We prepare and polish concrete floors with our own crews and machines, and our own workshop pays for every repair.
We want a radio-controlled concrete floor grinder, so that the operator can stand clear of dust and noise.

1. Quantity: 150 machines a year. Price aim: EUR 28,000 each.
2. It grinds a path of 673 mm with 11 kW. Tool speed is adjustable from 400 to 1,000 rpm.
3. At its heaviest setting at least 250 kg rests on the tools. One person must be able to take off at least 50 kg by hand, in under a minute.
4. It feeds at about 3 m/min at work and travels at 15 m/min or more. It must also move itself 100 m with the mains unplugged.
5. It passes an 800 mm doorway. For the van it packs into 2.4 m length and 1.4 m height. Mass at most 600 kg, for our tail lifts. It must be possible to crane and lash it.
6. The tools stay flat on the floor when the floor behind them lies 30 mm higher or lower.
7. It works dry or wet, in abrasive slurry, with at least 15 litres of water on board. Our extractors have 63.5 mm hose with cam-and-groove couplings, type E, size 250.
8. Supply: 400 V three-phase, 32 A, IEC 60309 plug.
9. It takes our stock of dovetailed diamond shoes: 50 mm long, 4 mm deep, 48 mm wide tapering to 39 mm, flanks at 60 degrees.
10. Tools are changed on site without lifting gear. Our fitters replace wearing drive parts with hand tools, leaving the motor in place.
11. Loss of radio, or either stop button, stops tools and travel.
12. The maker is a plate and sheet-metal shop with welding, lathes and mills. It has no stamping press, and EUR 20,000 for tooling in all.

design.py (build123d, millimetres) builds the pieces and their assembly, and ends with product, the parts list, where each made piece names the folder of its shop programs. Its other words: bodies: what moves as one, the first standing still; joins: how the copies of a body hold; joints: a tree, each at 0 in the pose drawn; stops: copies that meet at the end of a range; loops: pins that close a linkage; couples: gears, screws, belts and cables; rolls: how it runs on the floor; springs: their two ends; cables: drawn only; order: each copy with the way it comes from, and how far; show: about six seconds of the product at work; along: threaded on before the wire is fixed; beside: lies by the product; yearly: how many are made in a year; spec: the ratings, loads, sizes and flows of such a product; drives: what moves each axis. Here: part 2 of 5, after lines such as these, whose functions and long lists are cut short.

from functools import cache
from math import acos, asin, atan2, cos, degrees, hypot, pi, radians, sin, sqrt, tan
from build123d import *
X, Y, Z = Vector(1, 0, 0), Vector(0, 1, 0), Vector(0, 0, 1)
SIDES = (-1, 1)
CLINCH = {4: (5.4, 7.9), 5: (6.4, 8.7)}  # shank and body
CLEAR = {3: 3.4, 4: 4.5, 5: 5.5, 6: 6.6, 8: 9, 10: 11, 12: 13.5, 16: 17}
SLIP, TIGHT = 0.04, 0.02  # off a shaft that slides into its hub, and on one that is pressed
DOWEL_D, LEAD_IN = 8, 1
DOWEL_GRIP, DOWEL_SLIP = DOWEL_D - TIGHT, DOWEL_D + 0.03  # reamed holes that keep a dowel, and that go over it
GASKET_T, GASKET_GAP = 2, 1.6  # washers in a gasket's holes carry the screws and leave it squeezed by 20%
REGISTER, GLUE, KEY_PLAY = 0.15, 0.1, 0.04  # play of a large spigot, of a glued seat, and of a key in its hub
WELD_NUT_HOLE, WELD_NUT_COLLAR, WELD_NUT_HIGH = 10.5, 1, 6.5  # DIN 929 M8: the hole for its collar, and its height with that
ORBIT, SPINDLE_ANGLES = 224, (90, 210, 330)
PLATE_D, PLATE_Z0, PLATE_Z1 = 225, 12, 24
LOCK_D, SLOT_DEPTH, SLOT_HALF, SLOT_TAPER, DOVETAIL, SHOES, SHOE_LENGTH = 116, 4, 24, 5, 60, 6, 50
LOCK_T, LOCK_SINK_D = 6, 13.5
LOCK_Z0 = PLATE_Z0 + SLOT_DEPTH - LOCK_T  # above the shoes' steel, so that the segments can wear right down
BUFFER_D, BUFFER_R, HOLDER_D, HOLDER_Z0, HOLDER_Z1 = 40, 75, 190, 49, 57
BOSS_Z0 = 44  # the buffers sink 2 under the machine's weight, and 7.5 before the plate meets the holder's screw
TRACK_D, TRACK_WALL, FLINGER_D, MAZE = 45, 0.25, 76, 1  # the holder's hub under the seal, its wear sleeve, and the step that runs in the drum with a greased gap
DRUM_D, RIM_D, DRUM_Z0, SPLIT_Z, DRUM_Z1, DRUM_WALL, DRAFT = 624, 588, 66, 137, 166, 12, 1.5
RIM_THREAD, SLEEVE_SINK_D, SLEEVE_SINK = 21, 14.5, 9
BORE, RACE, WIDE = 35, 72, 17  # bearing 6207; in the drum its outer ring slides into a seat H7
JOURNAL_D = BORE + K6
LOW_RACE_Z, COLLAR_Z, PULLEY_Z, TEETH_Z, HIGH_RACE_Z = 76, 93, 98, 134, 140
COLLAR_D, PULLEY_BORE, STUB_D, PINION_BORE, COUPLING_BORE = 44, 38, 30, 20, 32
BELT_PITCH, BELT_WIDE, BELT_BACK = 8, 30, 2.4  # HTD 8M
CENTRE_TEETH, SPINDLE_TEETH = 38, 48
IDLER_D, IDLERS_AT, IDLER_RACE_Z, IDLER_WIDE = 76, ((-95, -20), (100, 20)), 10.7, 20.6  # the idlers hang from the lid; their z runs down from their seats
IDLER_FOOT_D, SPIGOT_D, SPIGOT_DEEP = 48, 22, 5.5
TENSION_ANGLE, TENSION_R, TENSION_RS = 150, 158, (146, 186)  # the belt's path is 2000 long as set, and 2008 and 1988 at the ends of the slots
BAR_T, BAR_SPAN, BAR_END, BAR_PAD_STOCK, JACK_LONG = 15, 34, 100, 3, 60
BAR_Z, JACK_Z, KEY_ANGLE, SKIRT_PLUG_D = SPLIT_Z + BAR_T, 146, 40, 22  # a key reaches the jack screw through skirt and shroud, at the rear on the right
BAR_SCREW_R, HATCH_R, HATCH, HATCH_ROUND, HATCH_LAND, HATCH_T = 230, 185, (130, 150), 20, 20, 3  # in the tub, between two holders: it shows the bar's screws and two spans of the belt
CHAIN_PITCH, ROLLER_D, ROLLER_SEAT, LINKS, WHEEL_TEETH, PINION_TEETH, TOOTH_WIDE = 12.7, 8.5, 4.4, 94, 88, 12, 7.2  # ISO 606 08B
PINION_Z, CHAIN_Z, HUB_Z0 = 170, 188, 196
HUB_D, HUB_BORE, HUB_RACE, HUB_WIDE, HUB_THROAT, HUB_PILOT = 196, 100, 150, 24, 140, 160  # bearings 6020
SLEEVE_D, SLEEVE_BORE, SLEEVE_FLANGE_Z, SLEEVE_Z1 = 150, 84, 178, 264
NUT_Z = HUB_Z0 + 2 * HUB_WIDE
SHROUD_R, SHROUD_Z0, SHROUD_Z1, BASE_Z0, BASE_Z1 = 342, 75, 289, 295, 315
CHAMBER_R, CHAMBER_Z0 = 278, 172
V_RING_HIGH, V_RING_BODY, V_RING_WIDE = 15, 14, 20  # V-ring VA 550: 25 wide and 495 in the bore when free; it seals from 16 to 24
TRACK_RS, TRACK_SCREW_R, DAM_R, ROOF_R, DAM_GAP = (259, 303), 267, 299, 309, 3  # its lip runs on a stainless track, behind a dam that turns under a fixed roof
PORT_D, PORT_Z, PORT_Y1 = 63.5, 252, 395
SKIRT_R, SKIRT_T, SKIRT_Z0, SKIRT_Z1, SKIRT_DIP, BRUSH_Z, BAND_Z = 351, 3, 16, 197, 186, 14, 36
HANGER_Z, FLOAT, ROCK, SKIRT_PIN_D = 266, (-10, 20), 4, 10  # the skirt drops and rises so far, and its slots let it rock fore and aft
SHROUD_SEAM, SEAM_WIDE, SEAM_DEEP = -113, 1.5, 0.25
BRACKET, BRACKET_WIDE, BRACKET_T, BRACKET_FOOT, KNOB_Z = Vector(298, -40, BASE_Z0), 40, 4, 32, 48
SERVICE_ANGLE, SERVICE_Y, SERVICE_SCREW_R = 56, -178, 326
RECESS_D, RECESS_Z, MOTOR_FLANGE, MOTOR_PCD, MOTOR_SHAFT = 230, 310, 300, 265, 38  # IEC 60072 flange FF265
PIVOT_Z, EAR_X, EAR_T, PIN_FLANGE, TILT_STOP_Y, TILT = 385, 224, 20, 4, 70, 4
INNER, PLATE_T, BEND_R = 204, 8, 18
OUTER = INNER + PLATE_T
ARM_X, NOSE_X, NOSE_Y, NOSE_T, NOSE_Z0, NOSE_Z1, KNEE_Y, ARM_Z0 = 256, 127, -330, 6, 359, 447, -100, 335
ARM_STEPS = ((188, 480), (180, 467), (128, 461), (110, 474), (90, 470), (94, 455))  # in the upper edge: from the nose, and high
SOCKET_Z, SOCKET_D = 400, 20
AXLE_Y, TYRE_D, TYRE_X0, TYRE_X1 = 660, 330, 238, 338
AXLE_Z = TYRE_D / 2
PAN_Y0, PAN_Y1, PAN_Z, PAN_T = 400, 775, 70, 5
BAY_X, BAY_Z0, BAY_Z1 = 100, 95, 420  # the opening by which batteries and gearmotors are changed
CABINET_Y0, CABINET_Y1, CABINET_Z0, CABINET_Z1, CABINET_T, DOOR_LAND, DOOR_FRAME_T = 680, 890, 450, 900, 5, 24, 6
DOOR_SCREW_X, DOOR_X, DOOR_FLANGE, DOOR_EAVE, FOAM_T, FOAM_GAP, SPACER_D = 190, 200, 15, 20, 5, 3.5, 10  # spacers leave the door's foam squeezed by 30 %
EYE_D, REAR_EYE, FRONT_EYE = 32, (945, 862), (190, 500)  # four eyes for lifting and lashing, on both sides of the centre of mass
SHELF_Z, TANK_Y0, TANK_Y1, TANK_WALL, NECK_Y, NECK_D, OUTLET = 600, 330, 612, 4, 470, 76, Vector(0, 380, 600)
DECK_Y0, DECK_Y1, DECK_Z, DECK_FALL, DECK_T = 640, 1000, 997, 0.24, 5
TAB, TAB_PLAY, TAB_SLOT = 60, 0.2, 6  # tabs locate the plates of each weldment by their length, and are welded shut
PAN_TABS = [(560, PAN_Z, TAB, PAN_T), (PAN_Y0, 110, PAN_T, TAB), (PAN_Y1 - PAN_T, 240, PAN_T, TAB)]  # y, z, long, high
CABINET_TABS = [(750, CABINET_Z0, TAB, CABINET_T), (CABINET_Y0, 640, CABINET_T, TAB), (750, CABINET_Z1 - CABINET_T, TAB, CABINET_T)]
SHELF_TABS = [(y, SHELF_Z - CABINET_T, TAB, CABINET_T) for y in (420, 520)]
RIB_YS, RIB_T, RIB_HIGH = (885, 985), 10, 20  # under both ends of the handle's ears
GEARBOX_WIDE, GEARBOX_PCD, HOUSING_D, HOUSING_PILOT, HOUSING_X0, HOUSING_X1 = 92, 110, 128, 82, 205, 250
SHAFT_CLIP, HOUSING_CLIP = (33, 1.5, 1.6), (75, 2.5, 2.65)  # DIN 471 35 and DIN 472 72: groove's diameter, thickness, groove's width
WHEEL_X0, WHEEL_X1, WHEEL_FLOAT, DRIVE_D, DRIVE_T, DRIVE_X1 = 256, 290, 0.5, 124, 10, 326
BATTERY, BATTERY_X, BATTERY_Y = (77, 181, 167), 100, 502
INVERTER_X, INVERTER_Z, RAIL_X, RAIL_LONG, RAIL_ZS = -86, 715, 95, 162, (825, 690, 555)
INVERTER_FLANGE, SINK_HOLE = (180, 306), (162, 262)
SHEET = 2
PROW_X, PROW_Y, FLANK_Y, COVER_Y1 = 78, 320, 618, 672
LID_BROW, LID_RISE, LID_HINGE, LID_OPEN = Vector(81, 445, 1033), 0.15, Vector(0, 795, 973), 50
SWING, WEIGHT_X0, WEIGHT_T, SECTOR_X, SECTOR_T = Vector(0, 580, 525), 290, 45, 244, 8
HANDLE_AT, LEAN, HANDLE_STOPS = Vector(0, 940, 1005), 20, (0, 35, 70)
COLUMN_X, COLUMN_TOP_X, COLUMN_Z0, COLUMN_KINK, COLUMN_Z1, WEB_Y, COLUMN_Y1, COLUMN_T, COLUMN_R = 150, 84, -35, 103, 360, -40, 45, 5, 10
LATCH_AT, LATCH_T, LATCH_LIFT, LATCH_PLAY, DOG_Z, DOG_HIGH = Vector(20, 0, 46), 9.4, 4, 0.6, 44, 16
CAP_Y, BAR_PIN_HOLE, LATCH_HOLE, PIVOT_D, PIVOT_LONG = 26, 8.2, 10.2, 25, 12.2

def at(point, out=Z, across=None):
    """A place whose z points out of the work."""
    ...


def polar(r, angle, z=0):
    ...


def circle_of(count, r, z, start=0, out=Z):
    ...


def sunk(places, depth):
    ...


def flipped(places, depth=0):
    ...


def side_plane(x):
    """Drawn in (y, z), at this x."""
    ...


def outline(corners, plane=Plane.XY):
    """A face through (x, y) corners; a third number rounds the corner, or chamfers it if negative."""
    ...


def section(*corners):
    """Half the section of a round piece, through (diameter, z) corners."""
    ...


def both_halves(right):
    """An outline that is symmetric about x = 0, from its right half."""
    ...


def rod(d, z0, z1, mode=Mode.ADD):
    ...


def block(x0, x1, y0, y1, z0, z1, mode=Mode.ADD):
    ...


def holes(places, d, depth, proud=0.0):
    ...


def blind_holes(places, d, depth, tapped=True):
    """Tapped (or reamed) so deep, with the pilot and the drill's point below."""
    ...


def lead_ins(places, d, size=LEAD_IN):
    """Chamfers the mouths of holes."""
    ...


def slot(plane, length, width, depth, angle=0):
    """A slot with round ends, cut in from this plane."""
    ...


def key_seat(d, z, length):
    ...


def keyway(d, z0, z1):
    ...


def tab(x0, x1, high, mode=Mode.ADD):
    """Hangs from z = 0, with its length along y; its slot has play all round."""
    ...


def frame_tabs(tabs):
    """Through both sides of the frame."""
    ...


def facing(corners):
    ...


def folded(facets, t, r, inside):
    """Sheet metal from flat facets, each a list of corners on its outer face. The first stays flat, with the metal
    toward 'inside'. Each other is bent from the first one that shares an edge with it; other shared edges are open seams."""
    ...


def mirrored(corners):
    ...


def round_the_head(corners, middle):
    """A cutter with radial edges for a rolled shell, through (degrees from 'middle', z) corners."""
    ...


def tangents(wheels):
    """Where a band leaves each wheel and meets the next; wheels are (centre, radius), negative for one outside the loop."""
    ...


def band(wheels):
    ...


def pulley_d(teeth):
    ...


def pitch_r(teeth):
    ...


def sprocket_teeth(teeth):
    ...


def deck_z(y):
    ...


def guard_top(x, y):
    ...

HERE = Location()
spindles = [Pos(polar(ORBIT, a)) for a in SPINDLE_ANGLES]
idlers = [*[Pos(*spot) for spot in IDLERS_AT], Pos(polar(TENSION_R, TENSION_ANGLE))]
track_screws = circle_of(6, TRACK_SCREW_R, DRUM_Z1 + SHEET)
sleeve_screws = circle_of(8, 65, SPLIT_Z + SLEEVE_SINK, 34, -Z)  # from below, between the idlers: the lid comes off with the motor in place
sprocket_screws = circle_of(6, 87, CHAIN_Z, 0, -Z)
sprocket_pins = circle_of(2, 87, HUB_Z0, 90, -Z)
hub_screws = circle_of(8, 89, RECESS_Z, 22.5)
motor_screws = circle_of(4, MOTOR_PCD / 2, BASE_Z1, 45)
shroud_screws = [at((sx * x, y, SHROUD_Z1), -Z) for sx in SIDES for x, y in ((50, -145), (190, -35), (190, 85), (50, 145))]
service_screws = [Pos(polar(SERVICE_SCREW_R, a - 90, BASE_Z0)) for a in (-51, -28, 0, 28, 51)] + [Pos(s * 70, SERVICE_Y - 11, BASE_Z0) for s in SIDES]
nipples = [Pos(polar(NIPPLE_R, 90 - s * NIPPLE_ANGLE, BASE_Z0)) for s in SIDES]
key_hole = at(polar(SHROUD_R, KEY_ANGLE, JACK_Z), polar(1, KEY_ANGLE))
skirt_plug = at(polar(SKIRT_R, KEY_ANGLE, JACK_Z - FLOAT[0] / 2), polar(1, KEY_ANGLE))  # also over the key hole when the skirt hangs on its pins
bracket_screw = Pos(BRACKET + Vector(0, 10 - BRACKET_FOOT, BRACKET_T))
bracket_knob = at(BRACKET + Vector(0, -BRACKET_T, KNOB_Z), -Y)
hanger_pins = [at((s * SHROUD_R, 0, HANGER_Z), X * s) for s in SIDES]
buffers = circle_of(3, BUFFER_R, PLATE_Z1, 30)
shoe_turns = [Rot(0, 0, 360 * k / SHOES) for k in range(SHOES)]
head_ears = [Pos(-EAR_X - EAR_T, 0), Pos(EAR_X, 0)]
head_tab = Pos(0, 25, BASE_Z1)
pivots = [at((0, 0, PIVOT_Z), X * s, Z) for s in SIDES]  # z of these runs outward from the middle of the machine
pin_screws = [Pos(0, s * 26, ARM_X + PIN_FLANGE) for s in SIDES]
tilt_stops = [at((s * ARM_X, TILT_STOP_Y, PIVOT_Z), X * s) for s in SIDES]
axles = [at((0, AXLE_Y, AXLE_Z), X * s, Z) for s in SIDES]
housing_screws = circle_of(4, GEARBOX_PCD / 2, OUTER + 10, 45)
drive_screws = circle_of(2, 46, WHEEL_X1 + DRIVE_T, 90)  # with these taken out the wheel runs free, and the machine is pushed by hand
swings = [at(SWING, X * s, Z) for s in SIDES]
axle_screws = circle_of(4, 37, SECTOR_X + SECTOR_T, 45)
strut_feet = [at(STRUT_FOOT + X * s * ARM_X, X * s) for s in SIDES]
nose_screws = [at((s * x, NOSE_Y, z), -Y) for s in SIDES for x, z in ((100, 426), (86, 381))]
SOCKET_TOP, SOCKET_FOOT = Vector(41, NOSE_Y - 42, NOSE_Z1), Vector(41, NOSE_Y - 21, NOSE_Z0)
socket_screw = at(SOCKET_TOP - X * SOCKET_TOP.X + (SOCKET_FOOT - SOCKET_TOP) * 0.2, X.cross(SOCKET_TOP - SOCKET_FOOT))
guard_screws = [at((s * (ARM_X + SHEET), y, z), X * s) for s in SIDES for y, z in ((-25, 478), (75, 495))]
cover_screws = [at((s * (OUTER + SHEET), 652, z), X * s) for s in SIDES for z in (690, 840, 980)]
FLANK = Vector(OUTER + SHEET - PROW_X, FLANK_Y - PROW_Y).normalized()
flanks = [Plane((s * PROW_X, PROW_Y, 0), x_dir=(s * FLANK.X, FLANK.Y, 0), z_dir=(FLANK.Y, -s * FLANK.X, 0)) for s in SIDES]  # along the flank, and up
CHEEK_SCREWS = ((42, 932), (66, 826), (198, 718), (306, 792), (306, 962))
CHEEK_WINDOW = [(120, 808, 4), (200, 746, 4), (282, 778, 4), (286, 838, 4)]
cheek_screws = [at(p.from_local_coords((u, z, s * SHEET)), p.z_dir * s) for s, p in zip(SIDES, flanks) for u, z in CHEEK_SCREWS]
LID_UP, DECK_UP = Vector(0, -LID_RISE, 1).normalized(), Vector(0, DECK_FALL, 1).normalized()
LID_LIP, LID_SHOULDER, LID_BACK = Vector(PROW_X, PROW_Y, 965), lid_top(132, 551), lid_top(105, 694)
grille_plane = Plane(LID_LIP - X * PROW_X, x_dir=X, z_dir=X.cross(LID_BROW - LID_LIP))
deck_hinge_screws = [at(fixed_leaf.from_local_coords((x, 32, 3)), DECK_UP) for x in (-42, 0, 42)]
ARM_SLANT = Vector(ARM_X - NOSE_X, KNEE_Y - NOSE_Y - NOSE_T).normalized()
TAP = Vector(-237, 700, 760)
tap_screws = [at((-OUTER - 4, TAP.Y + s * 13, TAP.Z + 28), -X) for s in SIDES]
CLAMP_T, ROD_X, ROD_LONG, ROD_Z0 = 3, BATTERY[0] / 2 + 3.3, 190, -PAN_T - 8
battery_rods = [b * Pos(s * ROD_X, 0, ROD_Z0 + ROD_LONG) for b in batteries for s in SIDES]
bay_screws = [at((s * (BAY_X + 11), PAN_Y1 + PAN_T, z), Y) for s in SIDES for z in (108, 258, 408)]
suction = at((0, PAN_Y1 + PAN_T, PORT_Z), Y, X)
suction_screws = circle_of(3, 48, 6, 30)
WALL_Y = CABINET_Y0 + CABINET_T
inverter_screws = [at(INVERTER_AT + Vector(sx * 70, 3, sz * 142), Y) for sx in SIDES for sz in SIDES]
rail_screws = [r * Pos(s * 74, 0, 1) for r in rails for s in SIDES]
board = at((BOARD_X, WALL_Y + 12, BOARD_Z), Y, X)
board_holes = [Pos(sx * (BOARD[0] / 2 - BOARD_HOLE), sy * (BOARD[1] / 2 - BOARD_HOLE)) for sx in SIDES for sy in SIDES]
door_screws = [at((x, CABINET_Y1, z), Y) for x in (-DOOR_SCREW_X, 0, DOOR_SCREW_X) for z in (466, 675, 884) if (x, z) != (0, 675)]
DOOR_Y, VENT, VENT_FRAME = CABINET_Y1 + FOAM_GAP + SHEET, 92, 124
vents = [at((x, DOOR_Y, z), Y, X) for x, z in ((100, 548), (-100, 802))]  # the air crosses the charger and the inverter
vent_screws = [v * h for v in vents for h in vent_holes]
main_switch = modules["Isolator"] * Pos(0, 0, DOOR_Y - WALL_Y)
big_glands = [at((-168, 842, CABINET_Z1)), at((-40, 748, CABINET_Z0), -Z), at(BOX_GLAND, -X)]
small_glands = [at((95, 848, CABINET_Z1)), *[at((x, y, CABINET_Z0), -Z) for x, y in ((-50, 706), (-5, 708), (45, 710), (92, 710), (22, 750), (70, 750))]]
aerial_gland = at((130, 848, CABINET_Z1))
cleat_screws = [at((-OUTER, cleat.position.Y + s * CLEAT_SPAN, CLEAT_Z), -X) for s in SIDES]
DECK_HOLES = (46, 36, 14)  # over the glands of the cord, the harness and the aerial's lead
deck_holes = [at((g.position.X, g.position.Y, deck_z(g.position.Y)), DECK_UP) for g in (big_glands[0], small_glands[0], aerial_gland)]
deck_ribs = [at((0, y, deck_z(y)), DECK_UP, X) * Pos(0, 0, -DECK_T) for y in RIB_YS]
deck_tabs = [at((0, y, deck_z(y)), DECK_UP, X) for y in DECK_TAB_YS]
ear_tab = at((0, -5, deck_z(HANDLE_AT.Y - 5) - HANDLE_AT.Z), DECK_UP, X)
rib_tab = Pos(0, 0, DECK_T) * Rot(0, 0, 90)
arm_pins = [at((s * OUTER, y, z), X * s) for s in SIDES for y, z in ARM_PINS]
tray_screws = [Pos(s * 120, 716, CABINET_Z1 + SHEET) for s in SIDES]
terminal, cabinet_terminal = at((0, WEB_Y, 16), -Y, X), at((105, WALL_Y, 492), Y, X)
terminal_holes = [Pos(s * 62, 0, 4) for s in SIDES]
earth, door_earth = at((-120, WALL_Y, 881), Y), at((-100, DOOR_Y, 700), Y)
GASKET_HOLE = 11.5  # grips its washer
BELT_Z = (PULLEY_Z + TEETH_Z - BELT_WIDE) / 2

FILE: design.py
def tension_bar_blank():
    first, last = (BAR_SCREW_R - r for r in reversed(TENSION_RS))
    half = [(-28, 24, 20), (first - 12, BAR_SPAN + 16, 12), (BAR_END, BAR_SPAN + 16, 12)]
    with BuildPart() as p:
        with BuildSketch(Plane.XY.offset(-BAR_T)):
            add(outline([*[(x, -y, r) for x, y, r in half], *reversed(half)]))
            with Locations(*[((first + last) / 2, s * BAR_SPAN) for s in SIDES]):
                SlotCenterToCenter(last - first, CLEAR[10], mode=Mode.SUBTRACT)
        extrude(amount=BAR_T)
    return p.part


def make_tension_bar():
    seat = [HERE]
    with BuildPart() as p:
        add(tension_bar_blank())
        holes(seat, SPIGOT_D, SPIGOT_DEEP)
        lead_ins(seat, SPIGOT_D, LEAD_IN / 2)
        holes(seat, 10, BAR_T)
    return p.part


def belt_wheels(more=0):
    big, idle = pulley_d(SPINDLE_TEETH) / 2, -(IDLER_D / 2 + BELT_BACK)
    run = [(spindles[0], big), (idlers[2], idle), (spindles[1], big), (idlers[0], idle), (HERE, pulley_d(CENTRE_TEETH) / 2), (idlers[1], idle), (spindles[2], big)]
    return [(place.position + Z * BELT_Z, r + more) for place, r in run]


def make_belt():
    # Its back only, lying on the tips of the pulleys; the teeth are left out
    with BuildPart() as p:
        extrude(Face(band(belt_wheels(BELT_BACK)), [band(belt_wheels())]), BELT_WIDE, dir=Z)
    return p.part


def make_pinion():
    with BuildPart() as p:
        sprocket_teeth(PINION_TEETH)
        rod(34, PINION_Z, CHAIN_Z)
        rod(PINION_BORE, PINION_Z, CHAIN_Z + TOOTH_WIDE, Mode.SUBTRACT)
        keyway(PINION_BORE, PINION_Z, CHAIN_Z + TOOTH_WIDE)
    return p.part


SPROCKET_WEB_D, sprocket_windows = 324, circle_of(6, 128, HUB_Z0, 30)


def make_fixed_sprocket():
    with BuildPart() as p:
        sprocket_teeth(WHEEL_TEETH)
        rod(SPROCKET_WEB_D, CHAIN_Z, HUB_Z0)
        rod(HUB_THROAT, CHAIN_Z, HUB_Z0, Mode.SUBTRACT)
        holes(sprocket_screws, CLEAR[6], HUB_Z0 - CHAIN_Z)
        holes(flipped(sprocket_pins), DOWEL_SLIP, HUB_Z0 - CHAIN_Z)
        holes(sprocket_windows, 44, HUB_Z0 - CHAIN_Z)
    return p.part


def chain_pins():
    big, small = pitch_r(WHEEL_TEETH), pitch_r(PINION_TEETH)
    leave, meet = tangents([(Vector(), big), (Y * ORBIT, small)])[0]
    turn = degrees(atan2(leave.Y, leave.X))
    first, last = (turn + 90) * WHEEL_TEETH / 360, LINKS / 2 - (90 - turn) * PINION_TEETH / 360
    right = [polar(big, 360 * k / WHEEL_TEETH - 90) if k <= first else
             Y * ORBIT + polar(small, 90 - 360 * (LINKS / 2 - k) / PINION_TEETH) if k >= last else
             leave + (meet - leave) * ((k - first) / (last - first)) for k in range(LINKS // 2 + 1)]
    return right + [Vector(-p.X, p.Y) for p in right[-2:0:-1]]


def make_chain():
    pins, middle = chain_pins(), CHAIN_Z + TOOTH_WIDE / 2

    def plates_edge(side):
        out = [(b - a).normalized().cross(Z) * side for a, b in zip(pins, pins[1:] + pins[:1])]
        waists = [(a + b) / 2 + o * 4 for a, b, o in zip(pins, pins[1:] + pins[:1], out)]
        return Wire([Edge.make_three_point_arc(waists[k - 1], pins[k] + (out[k - 1] + out[k]).normalized() * 5.8, waists[k]) for k in range(LINKS)])

    plates = Face(plates_edge(1), [plates_edge(-1)])
    with BuildPart() as p:
        for z in (middle - 7, middle + 4):
            extrude(Pos(0, 0, z) * plates, 3, dir=Z)
        with Locations(*pins):
            rod(ROLLER_D, middle - 4, middle + 4)
    return p.part


def make_sleeve():
    with BuildPart() as p:
        revolve(section((SLEEVE_BORE, DRUM_Z1 - 2.5), (HUB_BORE - SLIP, DRUM_Z1 - 2.5, -0.5), (HUB_BORE - SLIP, DRUM_Z1), (SLEEVE_D, DRUM_Z1), (SLEEVE_D, SLEEVE_FLANGE_Z, -0.5),
                        (110, SLEEVE_FLANGE_Z), (110, HUB_Z0), (HUB_BORE, HUB_Z0), (HUB_BORE, NUT_Z - 3), (96.6, NUT_Z - 3), (96.6, NUT_Z + 2), (HUB_BORE, NUT_Z + 2),
                        (HUB_BORE, SLEEVE_Z1, -1.5), (SLEEVE_BORE, SLEEVE_Z1)), Axis.Z)  # thread M100 x 2 above the relief
        holes(sleeve_screws, 8, SLEEVE_FLANGE_Z - SPLIT_Z - SLEEVE_SINK)
    return p.part


def make_hub():
    with BuildPart() as p:
        revolve(section((HUB_RACE - TIGHT, HUB_Z0, -1), (HUB_D, HUB_Z0, -1), (HUB_D, BASE_Z0, -1), (HUB_PILOT - REGISTER, BASE_Z0), (HUB_PILOT - REGISTER, BASE_Z0 + 8, -1),
                        (HUB_THROAT, BASE_Z0 + 8), (HUB_THROAT, NUT_Z), (HUB_RACE - TIGHT, NUT_Z)), Axis.Z)
        blind_holes(sunk(hub_screws, RECESS_Z - BASE_Z0), 10, 19)
        blind_holes(sunk(sprocket_screws, HUB_Z0 - CHAIN_Z), 6, 15)
        blind_holes(sprocket_pins, DOWEL_GRIP, 10, tapped=False)
    return p.part


FLINGER_Z = DRUM_Z0 - MAZE


def make_holder():
    with BuildPart() as p:
        revolve(section((STUB_D, BOSS_Z0), (52, BOSS_Z0, -1), (52, HOLDER_Z0), (HOLDER_D, HOLDER_Z0, -1), (HOLDER_D, HOLDER_Z1, -1), (FLINGER_D, HOLDER_Z1),
                        (FLINGER_D, FLINGER_Z, -0.5), (TRACK_D + TIGHT, FLINGER_Z), (TRACK_D + TIGHT, LOW_RACE_Z, -0.5), (STUB_D, LOW_RACE_Z, -0.6)), Axis.Z)
        holes(sunk(buffers, PLATE_Z1 - HOLDER_Z1), CLEAR[8], HOLDER_Z1 - HOLDER_Z0)
        keyway(STUB_D, BOSS_Z0, LOW_RACE_Z)
    return p.part


def slot_half(x):
    """Half the width of a tool slot at its floor, this far from the spindle."""
    return SLOT_HALF - (x - LOCK_D / 2) * tan(radians(SLOT_TAPER))


def dovetail(x0, x1, less=0.0):
    levels = ((PLATE_Z0, less + SLOT_DEPTH / tan(radians(DOVETAIL))), (PLATE_Z0 + SLOT_DEPTH, less))
    return [outline([(x0, n - slot_half(x0)), (x1, n - slot_half(x1)), (x1, slot_half(x1) - n), (x0, slot_half(x0) - n)], Plane.XY.offset(z)) for z, n in levels]


def make_tool_plate():
    with BuildPart() as p:
        rod(PLATE_D, PLATE_Z0, PLATE_Z1)
        rod(LOCK_D, PLATE_Z0, PLATE_Z0 + SLOT_DEPTH, Mode.SUBTRACT)
        for turn in shoe_turns:
            loft([turn * f for f in dovetail(48, PLATE_D / 2 + 2)], ruled=True, mode=Mode.SUBTRACT)
        holes([Pos(0, 0, PLATE_Z1)], 6, PLATE_Z1 - PLATE_Z0)
        with Locations(*flipped(buffers, PLATE_Z1 - PLATE_Z0)):
            CounterSinkHole(CLEAR[8] / 2, 9, PLATE_Z1 - PLATE_Z0, 90)
    return p.part


def make_lock_plate():
    with BuildPart() as p:
        rod(LOCK_D - 0.6, LOCK_Z0, LOCK_Z0 + LOCK_T)
        with Locations(at((0, 0, LOCK_Z0), -Z)):
            CounterSinkHole(CLEAR[6] / 2, LOCK_SINK_D / 2, LOCK_T, 90)
    return p.part


def make_shoe():
    x0, x1 = LOCK_D / 2, LOCK_D / 2 + SHOE_LENGTH
    with BuildPart() as p:
        loft(dovetail(x0, x1, 0.03), ruled=True)
        extrude(dovetail(x0, x1, 0.03)[0], 3, dir=-Z)
        for y in (-14, 4):
            block(x0 + 5, x1 - 5, y, y + 10, 0, PLATE_Z0 - 3)
    return p.part


def make_buffer():
    high = HOLDER_Z0 - PLATE_Z1
    with BuildPart() as p:
        revolve(section((0, 0), (BUFFER_D, 0), (BUFFER_D, 3), (BUFFER_D - 5, high / 2, 20), (BUFFER_D, high - 3), (BUFFER_D, high), (0, high)), Axis.Z)
        holes([Pos(0, 0, high), at((0, 0, 0), -Z)], 8, 11)
    return p.part


# ---------------------------------------------------------------- motor base, shroud and skirt

BASE_OUTLINE = both_halves([(68, -165, 20), (170, -64, 20), (ARM_X, -64, 10), (ARM_X, 114, 10), (165, 114, 20), (100, 165, 20)])


def base_blank():
    with BuildPart() as p:
        extrude(outline(BASE_OUTLINE, Plane.XY.offset(BASE_Z0)), BASE_Z1 - BASE_Z0, dir=Z)
        with Locations(*[ear * head_tab for ear in head_ears]):
            tab(0, EAR_T, BASE_Z1 - BASE_Z0, Mode.SUBTRACT)
    return p.part


def make_motor_base():
    thick = BASE_Z1 - BASE_Z0
    with BuildPart() as p:
        add(base_blank())
        rod(RECESS_D, RECESS_Z, BASE_Z1, Mode.SUBTRACT)
        rod(HUB_PILOT, BASE_Z0, BASE_Z1, Mode.SUBTRACT)
        holes(hub_screws, CLEAR[10], thick)
        holes(motor_screws, 12, thick)
        holes(sunk(shroud_screws, BASE_Z0 - SHROUD_Z1), 8, thick)
    return p.part


BUSH_D, PIN_D, TILT_HOLE = 45, 25, 22


def make_head_ear():
    with BuildPart() as p:
        extrude(outline([(-50, BASE_Z1), (102, BASE_Z1), (102, PIVOT_Z + 30, 20), (30, PIVOT_Z + 45, 40), (-42, PIVOT_Z + 45, 40)], side_plane(0)), EAR_T, dir=X)
        with Locations(head_tab):
            tab(0, EAR_T, 15)
        holes([at((EAR_T, 0, PIVOT_Z), X)], BUSH_D, EAR_T)
        holes([at((EAR_T, TILT_STOP_Y, PIVOT_Z), X)], TILT_HOLE, EAR_T)
    return p.part


def make_head_pin():
    with BuildPart() as p:
        revolve(section((0, EAR_X - 5), (PIN_D - 0.06, EAR_X - 5, -1.5), (PIN_D - 0.06, ARM_X), (70, ARM_X), (70, ARM_X + PIN_FLANGE, -1), (0, ARM_X + PIN_FLANGE)), Axis.Z)
        holes(pin_screws, CLEAR[8], PIN_FLANGE)
    return p.part


SERVICE_OPENING = [(-125, -204, 10), (125, -204, 10), (125, -238, 10), (60, -262, 40), (-60, -262, 40), (-125, -238, 10)]


def make_shroud_top():
    thick = BASE_Z0 - SHROUD_Z1
    with BuildPart() as p:
        rod(2 * SHROUD_R, SHROUD_Z1, BASE_Z0)
        rod(HUB_D + 1, SHROUD_Z1, BASE_Z0, Mode.SUBTRACT)
        extrude(outline(SERVICE_OPENING, Plane.XY.offset(SHROUD_Z1)), thick, dir=Z, mode=Mode.SUBTRACT)
        holes(shroud_screws, CLEAR[8], thick)
        holes([*service_screws, *sunk([bracket_screw], BRACKET_T)], 6, thick)
        holes(nipples, 10, thick)  # M10 x 1
    return p.part


def make_shroud():
    with BuildPart() as p:
        rod(2 * SHROUD_R, SHROUD_Z0, SHROUD_Z1)
        rod(2 * (SHROUD_R - SHEET), SHROUD_Z0, SHROUD_Z1, Mode.SUBTRACT)
        holes([at((0, SHROUD_R, PORT_Z), Y)], PORT_D + 0.2, 10)
        holes(hanger_pins, WELD_NUT_HOLE, 5)
        holes([key_hole], 12, 5)
        with Locations(Rot(0, 0, SHROUD_SEAM)):
            block(SHROUD_R - SEAM_DEEP, SHROUD_R + 1, -SEAM_WIDE / 2, SEAM_WIDE / 2, SHROUD_Z0, SHROUD_Z1, Mode.SUBTRACT)  # the line of its welded seam
    return p.part


def make_shroud_bracket():
    heel = [BRACKET + X * s * BRACKET_WIDE / 2 for s in SIDES]
    foot, leg = ([*heel, *[c + way for c in reversed(heel)]] for way in (-Y * BRACKET_FOOT, Z * (KNOB_Z + 12)))
    with BuildPart() as p:
        add(folded([leg, foot], BRACKET_T, BRACKET_T, inside=bracket_screw.position))
        slot(Plane(bracket_screw), 22, CLEAR[6], BRACKET_T)
        holes([bracket_knob], 6, BRACKET_T)
    return p.part


def make_chamber_wall():
    with BuildPart() as p:
        rod(2 * CHAMBER_R, CHAMBER_Z0, SHROUD_Z1)
        rod(2 * (CHAMBER_R - SHEET), CHAMBER_Z0, SHROUD_Z1, Mode.SUBTRACT)
    return p.part


TRACK_Z = DRUM_Z1 + SHEET
ROOF_Z = TRACK_Z + V_RING_WIDE


def make_chamber_seal():
    bore, outside, lip, hinge = 2 * CHAMBER_R - 0.4, 2 * (CHAMBER_R + V_RING_HIGH), TRACK_Z - 0.6, ROOF_Z - V_RING_BODY  # stretched on the wall, with its lip bent on the track
    with BuildPart() as p:
        revolve(section((bore, ROOF_Z), (bore + 20, ROOF_Z), (outside, ROOF_Z - 10), (bore + 8, hinge + 2), (outside, lip + 2), (outside, lip), (outside - 4, lip), (bore, hinge)), Axis.Z)
    return p.part


def make_seal_track():
    with BuildPart() as p:
        add(make_ring(*(2 * r for r in TRACK_RS), DRUM_Z1, TRACK_Z))
        holes(track_screws, CLEAR[5], SHEET)
    return p.part


def make_seal_dam():
    return make_ring(2 * (DAM_R - SHEET), 2 * DAM_R, TRACK_Z, ROOF_Z - DAM_GAP)


def make_seal_roof():
    return make_ring(2 * CHAMBER_R + 0.4, 2 * ROOF_R, ROOF_Z, ROOF_Z + SHEET)


PORT_LONG = PORT_Y1 - SHROUD_R + 7


def make_dust_port():
    with BuildPart() as p:
        rod(PORT_D, 0, PORT_LONG)
        rod(PORT_D - 4, 0, PORT_LONG, Mode.SUBTRACT)
    return p.part


def make_service_cover(gasket=False):
    with BuildPart() as p:
        with BuildSketch():
            Circle(SHROUD_R)
            tip = polar(SHROUD_R + 20, SERVICE_ANGLE - 90)
            Polygon(*both_halves([(0.001 + tip.X, -400), (tip.X, tip.Y), (SERVICE_Y * tip.X / tip.Y, SERVICE_Y)]), align=None, mode=Mode.INTERSECT)
            if gasket:
                add(outline(SERVICE_OPENING), mode=Mode.SUBTRACT)
        extrude(amount=GASKET_T if gasket else SHEET)
        holes(sunk(service_screws, BASE_Z0), GASKET_HOLE if gasket else CLEAR[6], 1, 3)
    return p.part


def make_service_gasket():
    return make_service_cover(gasket=True)


def make_skirt():
    with BuildPart() as p:
        rod(2 * SKIRT_R, SKIRT_Z0, SKIRT_Z1)
        hanger = both_halves([(28, SKIRT_Z1 - 1), (19, SKIRT_Z1 + 14), (19, SHROUD_Z1, 15)])
        extrude(outline(hanger, side_plane(0)), SKIRT_R + 1, dir=X, both=True)
        rod(2 * SKIRT_R, SKIRT_Z0, SHROUD_Z1, Mode.INTERSECT)
        rod(2 * (SKIRT_R - SKIRT_T), SKIRT_Z0, SHROUD_Z1, Mode.SUBTRACT)
        for middle in (-90, 90):
            add(round_the_head(both_halves([(18, SKIRT_DIP), (21, 2 * SKIRT_Z1 - SKIRT_DIP)]), middle), mode=Mode.SUBTRACT)
        with BuildSketch(side_plane(0)), Locations((0, HANGER_Z - sum(FLOAT) / 2)):
            RectangleRounded(SKIRT_PIN_D + 2 * ROCK, FLOAT[1] - FLOAT[0] + SKIRT_PIN_D + 0.6, SKIRT_PIN_D / 2)
        extrude(amount=SKIRT_R + 1, both=True, mode=Mode.SUBTRACT)
        holes([skirt_plug], SKIRT_PLUG_D, 2 * SKIRT_T)
    return p.part


def make_skirt_rib(side):
    corners = [(17, 182), (10.5, 127), (10.5, 117), (17.5, 46), (21, 46), (30, 104), (55, 166), (57.5, 182), (57.5, 191), (21, 191)]
    with BuildPart() as p:
        rod(2 * (SKIRT_R + SHEET), 0, SKIRT_Z1)
        rod(2 * SKIRT_R, 0, SKIRT_Z1, Mode.SUBTRACT)
        add(round_the_head([(side * (a - 34), z) for a, z in corners], side * 34 - 90), mode=Mode.INTERSECT)
    return p.part


def make_left_skirt_rib():
    return make_skirt_rib(-1)


def make_right_skirt_rib():
    return make_skirt_rib(1)


def make_ring(inner, outer, z0, z1):
    """A plain ring: washer, felt, bush or band."""
    with BuildPart() as p:
        revolve(section((inner, z0), (outer, z0), (outer, z1), (inner, z1)), Axis.Z)
    return p.part


def make_bristles():
    with BuildPart() as p:
        revolve(section((2 * SKIRT_R + 2, 0), (2 * SKIRT_R + 18, 0), (2 * SKIRT_R + 12, BRUSH_Z), (2 * SKIRT_R + 1, BRUSH_Z)), Axis.Z)
    return p.part

# ---------------------------------------------------------------- frame

SIDE_OUTLINE = [(PAN_Y0 - 6, PAN_Z - 6, 15), (790, PAN_Z - 6, 30), (CABINET_Y1 + 8, 420, 100), (CABINET_Y1 + 8, 760, 100), (DECK_Y1 + 6, 870, 30),
                (DECK_Y1 + 6, deck_z(DECK_Y1) + 4, 8), (628, deck_z(628) + 5, 5), (628, 640, 15), (500, 640, 60), (372, 606, 30), (372, ARM_Z0 - 5, 15), (PAN_Y0 - 6, 300, 30)]


def make_frame_side(side):
    outside = side * OUTER
    with BuildPart() as p:
        extrude(outline(SIDE_OUTLINE, side_plane(side * INNER)), PLATE_T, dir=X * side)
        for window in ([(450, 140, 15), (555, 140, 15), (555, 250, 15), (590, 300, 15), (450, 300, 15)], [(520, 345, 15), (760, 345, 15), (790, 415, 15), (520, 415, 15)]):
            extrude(outline(window, side_plane(side * INNER)), PLATE_T, dir=X * side, mode=Mode.SUBTRACT)
        k = SIDES.index(side)
        for y, z, long, high in PAN_TABS + CABINET_TABS + SHELF_TABS:
            dy, dz = (TAB_PLAY / 2 if size == TAB else (TAB_SLOT - size) / 2 for size in (long, high))
            block(-OUTER, OUTER, y - dy, y + long + dy, z - dz, z + high + dz, Mode.SUBTRACT)
        with Locations(*sunk(deck_tabs, -2 * DECK_T)):
            tab(-OUTER, OUTER, 3 * DECK_T, Mode.SUBTRACT)
        holes(arm_pins[2 * k:2 * k + 2], DOWEL_GRIP, PLATE_T)
        holes([s for s in cleat_screws if s.position.X * outside > 0], CLEAR[6], PLATE_T)
        holes([axles[k] * Pos(0, 0, OUTER)], HOUSING_PILOT, PLATE_T)
        holes([at((outside, *REAR_EYE), X * side)], EYE_D, PLATE_T)
        holes([axles[k] * h for h in housing_screws], CLEAR[8], 20)
        holes([swings[k] * h for h in axle_screws], CLEAR[10], SECTOR_X + SECTOR_T - INNER)
        holes([s for s in cover_screws + tap_screws if s.position.X * outside > 0], 6, 15)
    return p.part


def make_left_side():
    return make_frame_side(-1)


def make_right_side():
    return make_frame_side(1)


def make_arm(side):
    front, lap = NOSE_Y + NOSE_T, OUTER + PLATE_T
    stations = [(lap, 490, ARM_Z0, 470), (lap, 395, ARM_Z0, 560), (ARM_X, 305, ARM_Z0, 560), (ARM_X, KNEE_Y, ARM_Z0, 486), (NOSE_X, front, NOSE_Z0, NOSE_Z1), (62, front, NOSE_Z0, NOSE_Z1)]
    edges = [[(side * x, y, z0), (side * x, y, z1)] for x, y, z0, z1 in stations]
    facets = [[*a, *reversed(b)] for a, b in zip(edges, edges[1:])]
    slant = Plane((side * NOSE_X, front, 0), x_dir=(side * ARM_SLANT.X, ARM_SLANT.Y, 0), z_dir=(ARM_SLANT.Y, -side * ARM_SLANT.X, 0))
    facets[3][2:2] = [slant.from_local_coords(step) for step in ARM_STEPS]
    k = SIDES.index(side)
    with BuildPart() as p:
        add(folded([facets[i] for i in (2, 1, 0, 3, 4)], PLATE_T, BEND_R, inside=(0, 0, 400)))
        extrude(outline([(142, 366, 4), (214, 358, 4), (214, 402, 4), (150, 382, 4)], slant), PLATE_T, both=True, mode=Mode.SUBTRACT)
        holes([pivots[k] * Pos(0, 0, ARM_X)], PIN_D, PLATE_T)
        holes([pivots[k] * s for s in pin_screws], 8, 15)
        holes([strut_feet[k]], 10, PLATE_T)
        holes([at((side * ARM_X, *FRONT_EYE), X * side)], EYE_D, PLATE_T)
        holes(flipped(arm_pins[2 * k:2 * k + 2]), DOWEL_SLIP, PLATE_T)
        holes([tilt_stops[k]], 12, PLATE_T)
        holes([s for s in guard_screws if s.position.X * side > 0], 6, 12)
        holes([s for s in nose_screws if s.position.X * side > 0], 8, 15)
    return p.part


def make_left_arm():
    return make_arm(-1)


def make_right_arm():
    return make_arm(1)


def across_frame(corners, half=INNER):
    """The facets of a sheet that spans the frame, through (y, z) corners."""
    return [[(-half, *a), (half, *a), (half, *b), (-half, *b)] for a, b in zip(corners, corners[1:])]


def make_floor_pan():
    front, floor, rear = across_frame([(PAN_Y0, 190), (PAN_Y0, PAN_Z), (PAN_Y1, PAN_Z), (PAN_Y1, CABINET_Z0)])
    with BuildPart() as p:
        add(folded([floor, front, rear], PAN_T, 6, inside=(0, AXLE_Y, AXLE_Z)))
        frame_tabs(PAN_TABS)
        holes(battery_rods, CLEAR[6], ROD_LONG)
        extrude(outline(both_halves([(BAY_X, BAY_Z0, 8), (BAY_X, BAY_Z1, 8)]), Plane.XZ.offset(-PAN_Y1)), PAN_T, dir=-Y, mode=Mode.SUBTRACT)
        holes(bay_screws, 5, 2 * PAN_T)
    return p.part


def make_bay_cover():
    with BuildPart() as p:
        extrude(outline(both_halves([(BAY_X + 22, BAY_Z0 - 11, 8), (BAY_X + 22, BAY_Z1 + 11, 8)]), Plane.XZ.offset(-PAN_Y1)), PAN_T, dir=Y)
        holes(bay_screws, CLEAR[5], PAN_T)
        holes([suction], PORT_D + 2.5, PAN_T)
        holes([suction * s for s in suction_screws], 5, 12)
    return p.part


def make_cabinet():
    top, wall, bottom = across_frame([(CABINET_Y1, CABINET_Z1), (CABINET_Y0, CABINET_Z1), (CABINET_Y0, CABINET_Z0), (CABINET_Y1, CABINET_Z0)])
    with BuildPart() as p:
        add(folded([wall, top, bottom], CABINET_T, CABINET_T, inside=(0, CABINET_Y1, INVERTER_Z)))
        frame_tabs(CABINET_TABS)
        with BuildSketch(Plane((INVERTER_X, CABINET_Y0, INVERTER_Z), x_dir=X, z_dir=Y)):
            RectangleRounded(*SINK_HOLE, 2)
        extrude(amount=CABINET_T, mode=Mode.SUBTRACT)
        holes(inverter_screws, 6, 10)
        holes(rail_screws, 5, 9)
        holes([board * h for h in board_holes], 3, 18)
        holes(big_glands[:2], 25, CABINET_T)  # M25 x 1.5
        holes([*small_glands, aerial_gland], 16, CABINET_T)  # M16 x 1.5
        holes(tray_screws, 5, 8)
        holes([earth], CLEAR[6], CABINET_T)
        holes([cabinet_terminal * h for h in terminal_holes], 4, 10)
    return p.part


def make_inverter_gasket():
    with BuildPart() as p:
        with BuildSketch(Plane((INVERTER_X, WALL_Y, INVERTER_Z), x_dir=X, z_dir=Y)):
            RectangleRounded(*INVERTER_FLANGE, 2)
            RectangleRounded(*SINK_HOLE, 2, mode=Mode.SUBTRACT)
        extrude(amount=GASKET_T)
        holes(inverter_screws, GASKET_HOLE, 8)
    return p.part


def door_ring(y, t, less, hole):
    """The door's gasket and its frame share one opening."""
    middle, half = (CABINET_Z0 + CABINET_Z1) / 2, (CABINET_Z1 - CABINET_Z0) / 2 - CABINET_T
    with BuildPart() as p:
        with BuildSketch(Plane((0, y, middle), x_dir=X, z_dir=Y)):
            RectangleRounded(2 * (INNER - less), 2 * half, 3)
            RectangleRounded(2 * (INNER - DOOR_LAND), 2 * (half - DOOR_LAND), 8, mode=Mode.SUBTRACT)
        extrude(amount=t)
        holes(door_screws, hole, 8, 8)
    return p.part


def make_door_frame():
    return door_ring(CABINET_Y1 - DOOR_FRAME_T, DOOR_FRAME_T, 0, 6)


def make_door_gasket():
    return door_ring(CABINET_Y1, FOAM_T, INNER - DOOR_X + SHEET, SPACER_D - 0.5)


def make_door():
    # Folded on all four edges: forward over the cabinet's top and bottom, and rearward between the frame's sides
    low, high = CABINET_Z0 - 2 * SHEET, CABINET_Z1 + 2 * SHEET
    face = [Vector(x, DOOR_Y, z) for x, z in ((-DOOR_X, low), (DOOR_X, low), (DOOR_X, high), (-DOOR_X, high))]
    flanges = [[a, b, b + way, a + way] for a, b, way in zip(face, face[1:] + face[:1], [-Y * DOOR_EAVE, Y * DOOR_FLANGE] * 2)]
    with BuildPart() as p:
        add(folded([face, *flanges], SHEET, SHEET, inside=(0, CABINET_Y0, INVERTER_Z)))
        holes(door_screws, CLEAR[6], 0, FOAM_GAP + SHEET)
        with BuildSketch(*vents):
            RectangleRounded(VENT, VENT, 2)
        extrude(amount=-SHEET, mode=Mode.SUBTRACT)
        holes(vent_screws, CLINCH[4][0], 8)
        holes([main_switch], 22.5, SHEET)
        holes([door_earth], CLEAR[6], SHEET)
    return p.part


def make_shelf():
    z, back = SHELF_Z - CABINET_T, TANK_Y1 + CABINET_T + 0.2
    floor, lip = across_frame([(385, z), (back, z), (back, z + 36)])
    floor = [(-80, 335, z), (80, 335, z), *floor[1:], floor[0]]
    with BuildPart() as p:
        add(folded([floor, lip], CABINET_T, CABINET_T, inside=(0, NECK_Y, CABINET_Z1)))
        frame_tabs(SHELF_TABS)
        holes([Pos(OUTLET)], 50, CABINET_T)
    return p.part


def make_deck():
    plane = Plane((0, DECK_Y0, DECK_Z), x_dir=X, z_dir=DECK_UP)
    with BuildPart() as p:
        extrude(outline(both_halves([(INNER, 0), (INNER, (DECK_Y1 - DECK_Y0) / DECK_UP.Z)]), plane), DECK_T, dir=-DECK_UP)
        with Locations(*deck_tabs):
            tab(-OUTER, OUTER, DECK_T)
        with Locations(*[ear * ear_tab for ear in handle_ears]):
            tab(0, HANDLE_EAR_T, DECK_T, Mode.SUBTRACT)
        with Locations(*[rib * rib_tab for rib in deck_ribs]):
            tab(-RIB_T / 2, RIB_T / 2, DECK_T, Mode.SUBTRACT)
        holes(deck_hinge_screws, 5, 10)
        for place, d in zip(deck_holes, DECK_HOLES):
            holes([place], d, DECK_T)
    return p.part


def make_deck_rib():
    with BuildPart() as p:
        block(-INNER, INNER, -RIB_T / 2, RIB_T / 2, -RIB_HIGH, 0)
        with Locations(rib_tab):
            tab(-RIB_T / 2, RIB_T / 2, DECK_T)
    return p.part


HANDLE_EAR_T, EAR_GAP = 10, 1.5
handle_ears = [Pos(HANDLE_AT + X * x) for x in (-COLUMN_X - EAR_GAP - HANDLE_EAR_T, COLUMN_X + EAR_GAP)]


def ear_foot(y):
    return y, deck_z(HANDLE_AT.Y + y) - HANDLE_AT.Z


def handle_ear(corners):
    with BuildPart() as p:
        extrude(outline([ear_foot(-66), *corners, ear_foot(54)], side_plane(0)), HANDLE_EAR_T, dir=X)
        with Locations(ear_tab):
            tab(0, HANDLE_EAR_T, DECK_T)
        holes([at((HANDLE_EAR_T, 0, 0), X)], PIVOT_D, HANDLE_EAR_T)
    return p.part


def make_plain_ear():
    return handle_ear([(-52, 26, 30), (-4, 54, 40), (54, 26, 30)])


def make_handle_ear():
    # The left one, with a notch for each place of the handle and a horn at each end.
    # The rim falls toward each notch and stands higher behind it, so that the latch catches a falling handle
    near, far, horn, root, half = 49, 54, 62, DOG_Z, (LATCH_T + LATCH_PLAY) / 2
    spoke = lambda angle, r, aside, *more: (*tuple(polar(r, 90 - LEAN - angle) + polar(aside, -LEAN - angle))[:2], *more)
    first, last = HANDLE_STOPS[0], HANDLE_STOPS[-1]
    corners = [(-52, 18, 30), spoke(first, horn, -half - 16, 6), spoke(first, horn, -half, 2)]
    for stop in HANDLE_STOPS:
        corners += [spoke(stop, near, -half)] * (stop != first) + [spoke(stop, root, -half), spoke(stop, root, half)] + [spoke(stop, far, half)] * (stop != last)
    return handle_ear([*corners, spoke(last, horn, half, 2), spoke(last, horn, half + 22, 8)])


def make_handle_bush():
    with BuildPart() as p:
        revolve(section((16.5, 0), (PIVOT_D - 0.1, 0, -0.5), (PIVOT_D - 0.1, PIVOT_LONG), (34, PIVOT_LONG), (34, PIVOT_LONG + 3, -0.5), (16.5, PIVOT_LONG + 3)), Axis.Z)
    return p.part


def make_nose_plate():
    with BuildPart() as p:
        extrude(outline(both_halves([(NOSE_X, NOSE_Z0, 3), (NOSE_X, NOSE_Z1, 3)]), Plane.XZ.offset(-NOSE_Y)), NOSE_T, dir=Y)
        holes(nose_screws, CLEAR[8], NOSE_T)
        holes([at((0, NOSE_Y, SOCKET_Z), -Y)], SOCKET_D + 1, NOSE_T)
    return p.part


def make_nose_socket():
    t = 4
    wing = [SOCKET_TOP, SOCKET_FOOT] + [c + Vector(1, 1) * (NOSE_Y - c.Y - t * 0.7) for c in (SOCKET_FOOT, SOCKET_TOP)]
    with BuildPart() as p:
        add(folded([[SOCKET_TOP, SOCKET_FOOT, *mirrored([SOCKET_FOOT, SOCKET_TOP])], wing, mirrored(wing)], t, t, inside=(0, 0, SOCKET_Z)))
        holes([socket_screw], WELD_NUT_HOLE, t)
        holes([Pos((SOCKET_FOOT - SOCKET_TOP) * 0.34) * socket_screw], SOCKET_D + 2, t)
    return p.part


def make_wheel_housing():
    pilot, (groove, _, wide) = HOUSING_PILOT - 2 * REGISTER, HOUSING_CLIP
    with BuildPart() as p:
        revolve(section((RACE - TIGHT, HOUSING_X0, -0.6), (pilot, HOUSING_X0, -1), (pilot, OUTER), (HOUSING_D, OUTER, -0.5), (HOUSING_D, OUTER + 10, -1), (84, OUTER + 10),
                        (84, HOUSING_X1, -1), (62, HOUSING_X1), (62, OUTER + 2 * WIDE), (RACE - TIGHT, OUTER + 2 * WIDE),
                        (RACE - TIGHT, OUTER), (groove, OUTER), (groove, OUTER - wide), (RACE - TIGHT, OUTER - wide)), Axis.Z)
        holes(housing_screws, CLEAR[8], 10)
    return p.part


HOLLOW_X0, HOLLOW_X1, WHEEL_KEYS = INNER - GEARBOX_WIDE - 1, INNER + 1, ((160, 50), (307, 28))
WHEEL_SEATS = [(STUB_D - SLIP, HOLLOW_X0, HOLLOW_X1 + 2), (JOURNAL_D, HOLLOW_X1 + 2, OUTER + 2 * WIDE), (BORE - 0.06, WHEEL_X0 - WHEEL_FLOAT, WHEEL_X1), (STUB_D - SLIP, WHEEL_X1, DRIVE_X1 - 2)]


def make_wheel_shaft():
    # Its bearings alone locate it; the gearbox's hollow shaft floats on the key
    (stub, x0, step), (journal, _, collar), (seat, face, shoulder), (_, _, x1) = WHEEL_SEATS
    groove, _, wide = SHAFT_CLIP
    with BuildPart() as p:
        revolve(section((0, x0), (stub, x0, -1), (stub, step), (journal, step, -0.5), (journal, OUTER - wide), (groove, OUTER - wide), (groove, OUTER), (journal, OUTER), (journal, collar),
                        (COLLAR_D, collar), (COLLAR_D, face), (seat, face), (seat, shoulder, -0.5), (stub, shoulder), (stub, x1, -1), (0, x1)), Axis.Z)
        for x, length in WHEEL_KEYS:
            key_seat(STUB_D, x, length)
        blind_holes([Pos(0, 0, x1)], 12, 25)
    return p.part


def make_drive_flange():
    with BuildPart() as p:
        revolve(section((STUB_D, WHEEL_X1, -0.6), (DRIVE_D, WHEEL_X1, -1), (DRIVE_D, WHEEL_X1 + DRIVE_T, -1), (54, WHEEL_X1 + DRIVE_T), (54, DRIVE_X1, -1), (STUB_D, DRIVE_X1)), Axis.Z)
        holes(drive_screws, CLEAR[12], DRIVE_T)
        keyway(STUB_D, WHEEL_X1, DRIVE_X1)
    return p.part


def make_battery_clamp():
    end, arm, x0, x1 = BATTERY[1] / 2 + CLAMP_T + 1, ROD_X + 10, -28, 2  # clear of the posts
    top = [(x, y, CLAMP_T) for x, y in ((x0, -end), (x1, -end), (x1, -15), (arm, -15), (arm, 15), (x1, 15), (x1, end), (x0, end), (x0, 15), (-arm, 15), (-arm, -15), (x0, -15))]
    lips = [[(x0, s * end, CLAMP_T), (x1, s * end, CLAMP_T), (x1, s * end, -18), (x0, s * end, -18)] for s in SIDES]
    with BuildPart() as p:
        add(folded([top, *lips], CLAMP_T, CLAMP_T, inside=(0, 0, -10)))
        holes([Pos(s * ROD_X, 0, CLAMP_T) for s in SIDES], CLEAR[6], CLAMP_T)
    return p.part


NECK_TOP, NECK_BORE = CABINET_Z1 + 32, 50


def tank_body(wall=0.0):
    """The outside of the tank, or with a wall the room in it."""
    front, rear, flank = TANK_Y0 + wall, TANK_Y1 - wall, 11 + wall / FLANK.Y
    edge = lambda y: PROW_X - flank + (y - PROW_Y) * FLANK.X / FLANK.Y
    with BuildPart() as p:
        extrude(outline(both_halves([(edge(front), front), (edge(rear), rear)]), Plane.XY.offset(SHELF_Z + wall)), CABINET_Z1 - SHELF_Z - 2 * wall, dir=Z)
        fillet(p.edges(), 14 - wall)
        with Locations((0, NECK_Y)):
            neck = NECK_D - 2 * wall
            root = [(0, CABINET_Z1 - 10), (neck + 10, CABINET_Z1 - 10), (neck + 10, CABINET_Z1 - wall), (neck, CABINET_Z1 - wall, wall)]
            add(Solid.revolve(section(*root, (neck, NECK_TOP - wall, 8 - wall), (0, NECK_TOP - wall)), 360, Axis.Z))
    return p.part


def make_tank():
    with BuildPart() as p:
        add(tank_body())
        add(tank_body(TANK_WALL), mode=Mode.SUBTRACT)
        holes([Pos(0, NECK_Y, NECK_TOP)], NECK_BORE, 6)
        holes([at(OUTLET, -Z)], 20, 6)
    return p.part


def make_tray():
    # The floor of the locker under the lid, which also holds the tank down. At its rear it steps up to a roof over the inverter's heat sink:
    # spilt water runs off the sides before it, and the air leaves under it.
    floor, roof, half, dam, eave, legs = CABINET_Z1 + SHEET, CABINET_Z1 + 34, 196, 610, 686, 698
    whole = lambda right: [*right, *mirrored(reversed(right))]
    step = [(half, dam, floor), (half, dam, roof)]
    tongue, heel = ([(x, legs, z) for x in (140, 100)] for z in (roof, floor))
    feet = [[*tongue, *reversed(heel)], [*heel, (100, legs + 30, floor), (140, legs + 30, floor)]]
    facets = [whole([(72, 328, floor), (half, dam - 10, floor), step[0]]), whole(step), whole([step[1], (half, eave, roof), (140, eave, roof), *tongue, (100, eave, roof)])]
    with BuildPart() as p:
        add(folded([*facets, *feet, *map(mirrored, feet)], SHEET, SHEET, inside=(0, NECK_Y, 0)))
        holes([Pos(0, NECK_Y, floor)], NECK_D + 0.8, SHEET)
        holes(tray_screws, CLEAR[5], SHEET)
    return p.part


def make_tap_bracket():
    wide, x = 24, -OUTER - 4
    leg = [(x, TAP.Y - wide, TAP.Z), (x, TAP.Y + wide, TAP.Z), (x, TAP.Y + wide, TAP.Z + 40), (x, TAP.Y - wide, TAP.Z + 40)]
    shelf = [*leg[:2], (TAP.X - 20, TAP.Y + wide, TAP.Z), (TAP.X - 20, TAP.Y - wide, TAP.Z)]
    with BuildPart() as p:
        add(folded([leg, shelf], 4, 4, inside=(0, TAP.Y, TAP.Z)))
        holes(tap_screws, CLEAR[6], 4)
        holes([Pos(TAP)], 16.5, 4)
    return p.part


# ---------------------------------------------------------------- covers

def make_guard():
    x = ARM_X + SHEET
    rim = [guard_top(*c) for c in ((108, -313), (x, -52), (x, 105), (162, 262))]
    opening = [guard_top(*c) for c in ((140, 234), (212, 108), (212, 30), (103, -245))]
    notch = [guard_top(6, -296), guard_top(6, -313)]
    top = [*notch, *rim, *opening, *mirrored(reversed([*notch, *rim, *opening]))]
    down = lambda c, z: Vector(c.X, c.Y, z)
    skirts = [[rim[0], rim[1], rim[1] - (rim[1] - rim[0]) * 0.06 - Z * 44, down(rim[0], 425)], [rim[1], rim[2], down(rim[2], 482), down(rim[1], 462)], [rim[2], rim[3], rim[3] - Z * 36, rim[2] + (rim[3] - rim[2]) * 0.15 - Z * 52]]
    with BuildPart() as p:
        add(folded([top, *skirts, *map(mirrored, skirts)], SHEET, 3, inside=(0, 0, 0)))
        holes(guard_screws, CLEAR[6], SHEET)
    return p.part


def lid_corner():
    """Where the lid's side ends, over the frame."""
    plane = Plane(LID_BROW, z_dir=facing([LID_BROW, LID_LIP, LID_SHOULDER]))
    foot = Vector(PROW_X, PROW_Y) + FLANK * 315
    return foot - Z * ((foot - plane.origin).dot(plane.z_dir) / plane.z_dir.Z)


def make_front_cover():
    x, top = OUTER + SHEET, lid_corner().Z - 4
    prow = [(PROW_X, PROW_Y, LID_LIP.Z - 4), (PROW_X, PROW_Y, 740)]
    corner = [(x, FLANK_Y, 668), (x, FLANK_Y, top)]
    along = lambda s, z: Vector(PROW_X, PROW_Y, z) + FLANK * s
    flank = [*prow, along(190, 612), along(250, 612), *corner]
    flange = [*corner, (x, COVER_Y1, top - 14), (x, COVER_Y1, 668)]
    with BuildPart() as p:
        add(folded([[*prow, *mirrored(reversed(prow))], flank, mirrored(flank), flange, mirrored(flange)], SHEET, 3, inside=(0, NECK_Y, 800)))
        block(-27, 27, PROW_Y, PROW_Y + SHEET, LID_LIP.Z - 16, LID_LIP.Z, Mode.SUBTRACT)  # a finger's way under the lid
        for plane in flanks:
            extrude(outline(CHEEK_WINDOW, plane), 3, both=True, mode=Mode.SUBTRACT)
        holes(cheek_screws, CLINCH[5][0], 5)
        holes(cover_screws, CLEAR[6], SHEET)
    return p.part


def make_cheek():
    with BuildPart() as p:
        with BuildSketch():
            add(outline([(10, 950, 4), (44, 820, 6), (200, 690, 6), (320, 730, 6), (320, 1003, 4), (288, 998, 4), (282, 956, 4), (118, 916, 4), (56, 958, 4)]))
            add(outline(CHEEK_WINDOW), mode=Mode.SUBTRACT)
            with Locations(*CHEEK_SCREWS):
                Circle(CLEAR[5] / 2, mode=Mode.SUBTRACT)
        extrude(amount=SHEET)
    return p.part


def grille_outline(less):
    return outline([*both_halves([(62 - less, 12 + less, 4), (73 - less, 116 - less, 6), (34, 138 - less, 40)])], grille_plane)
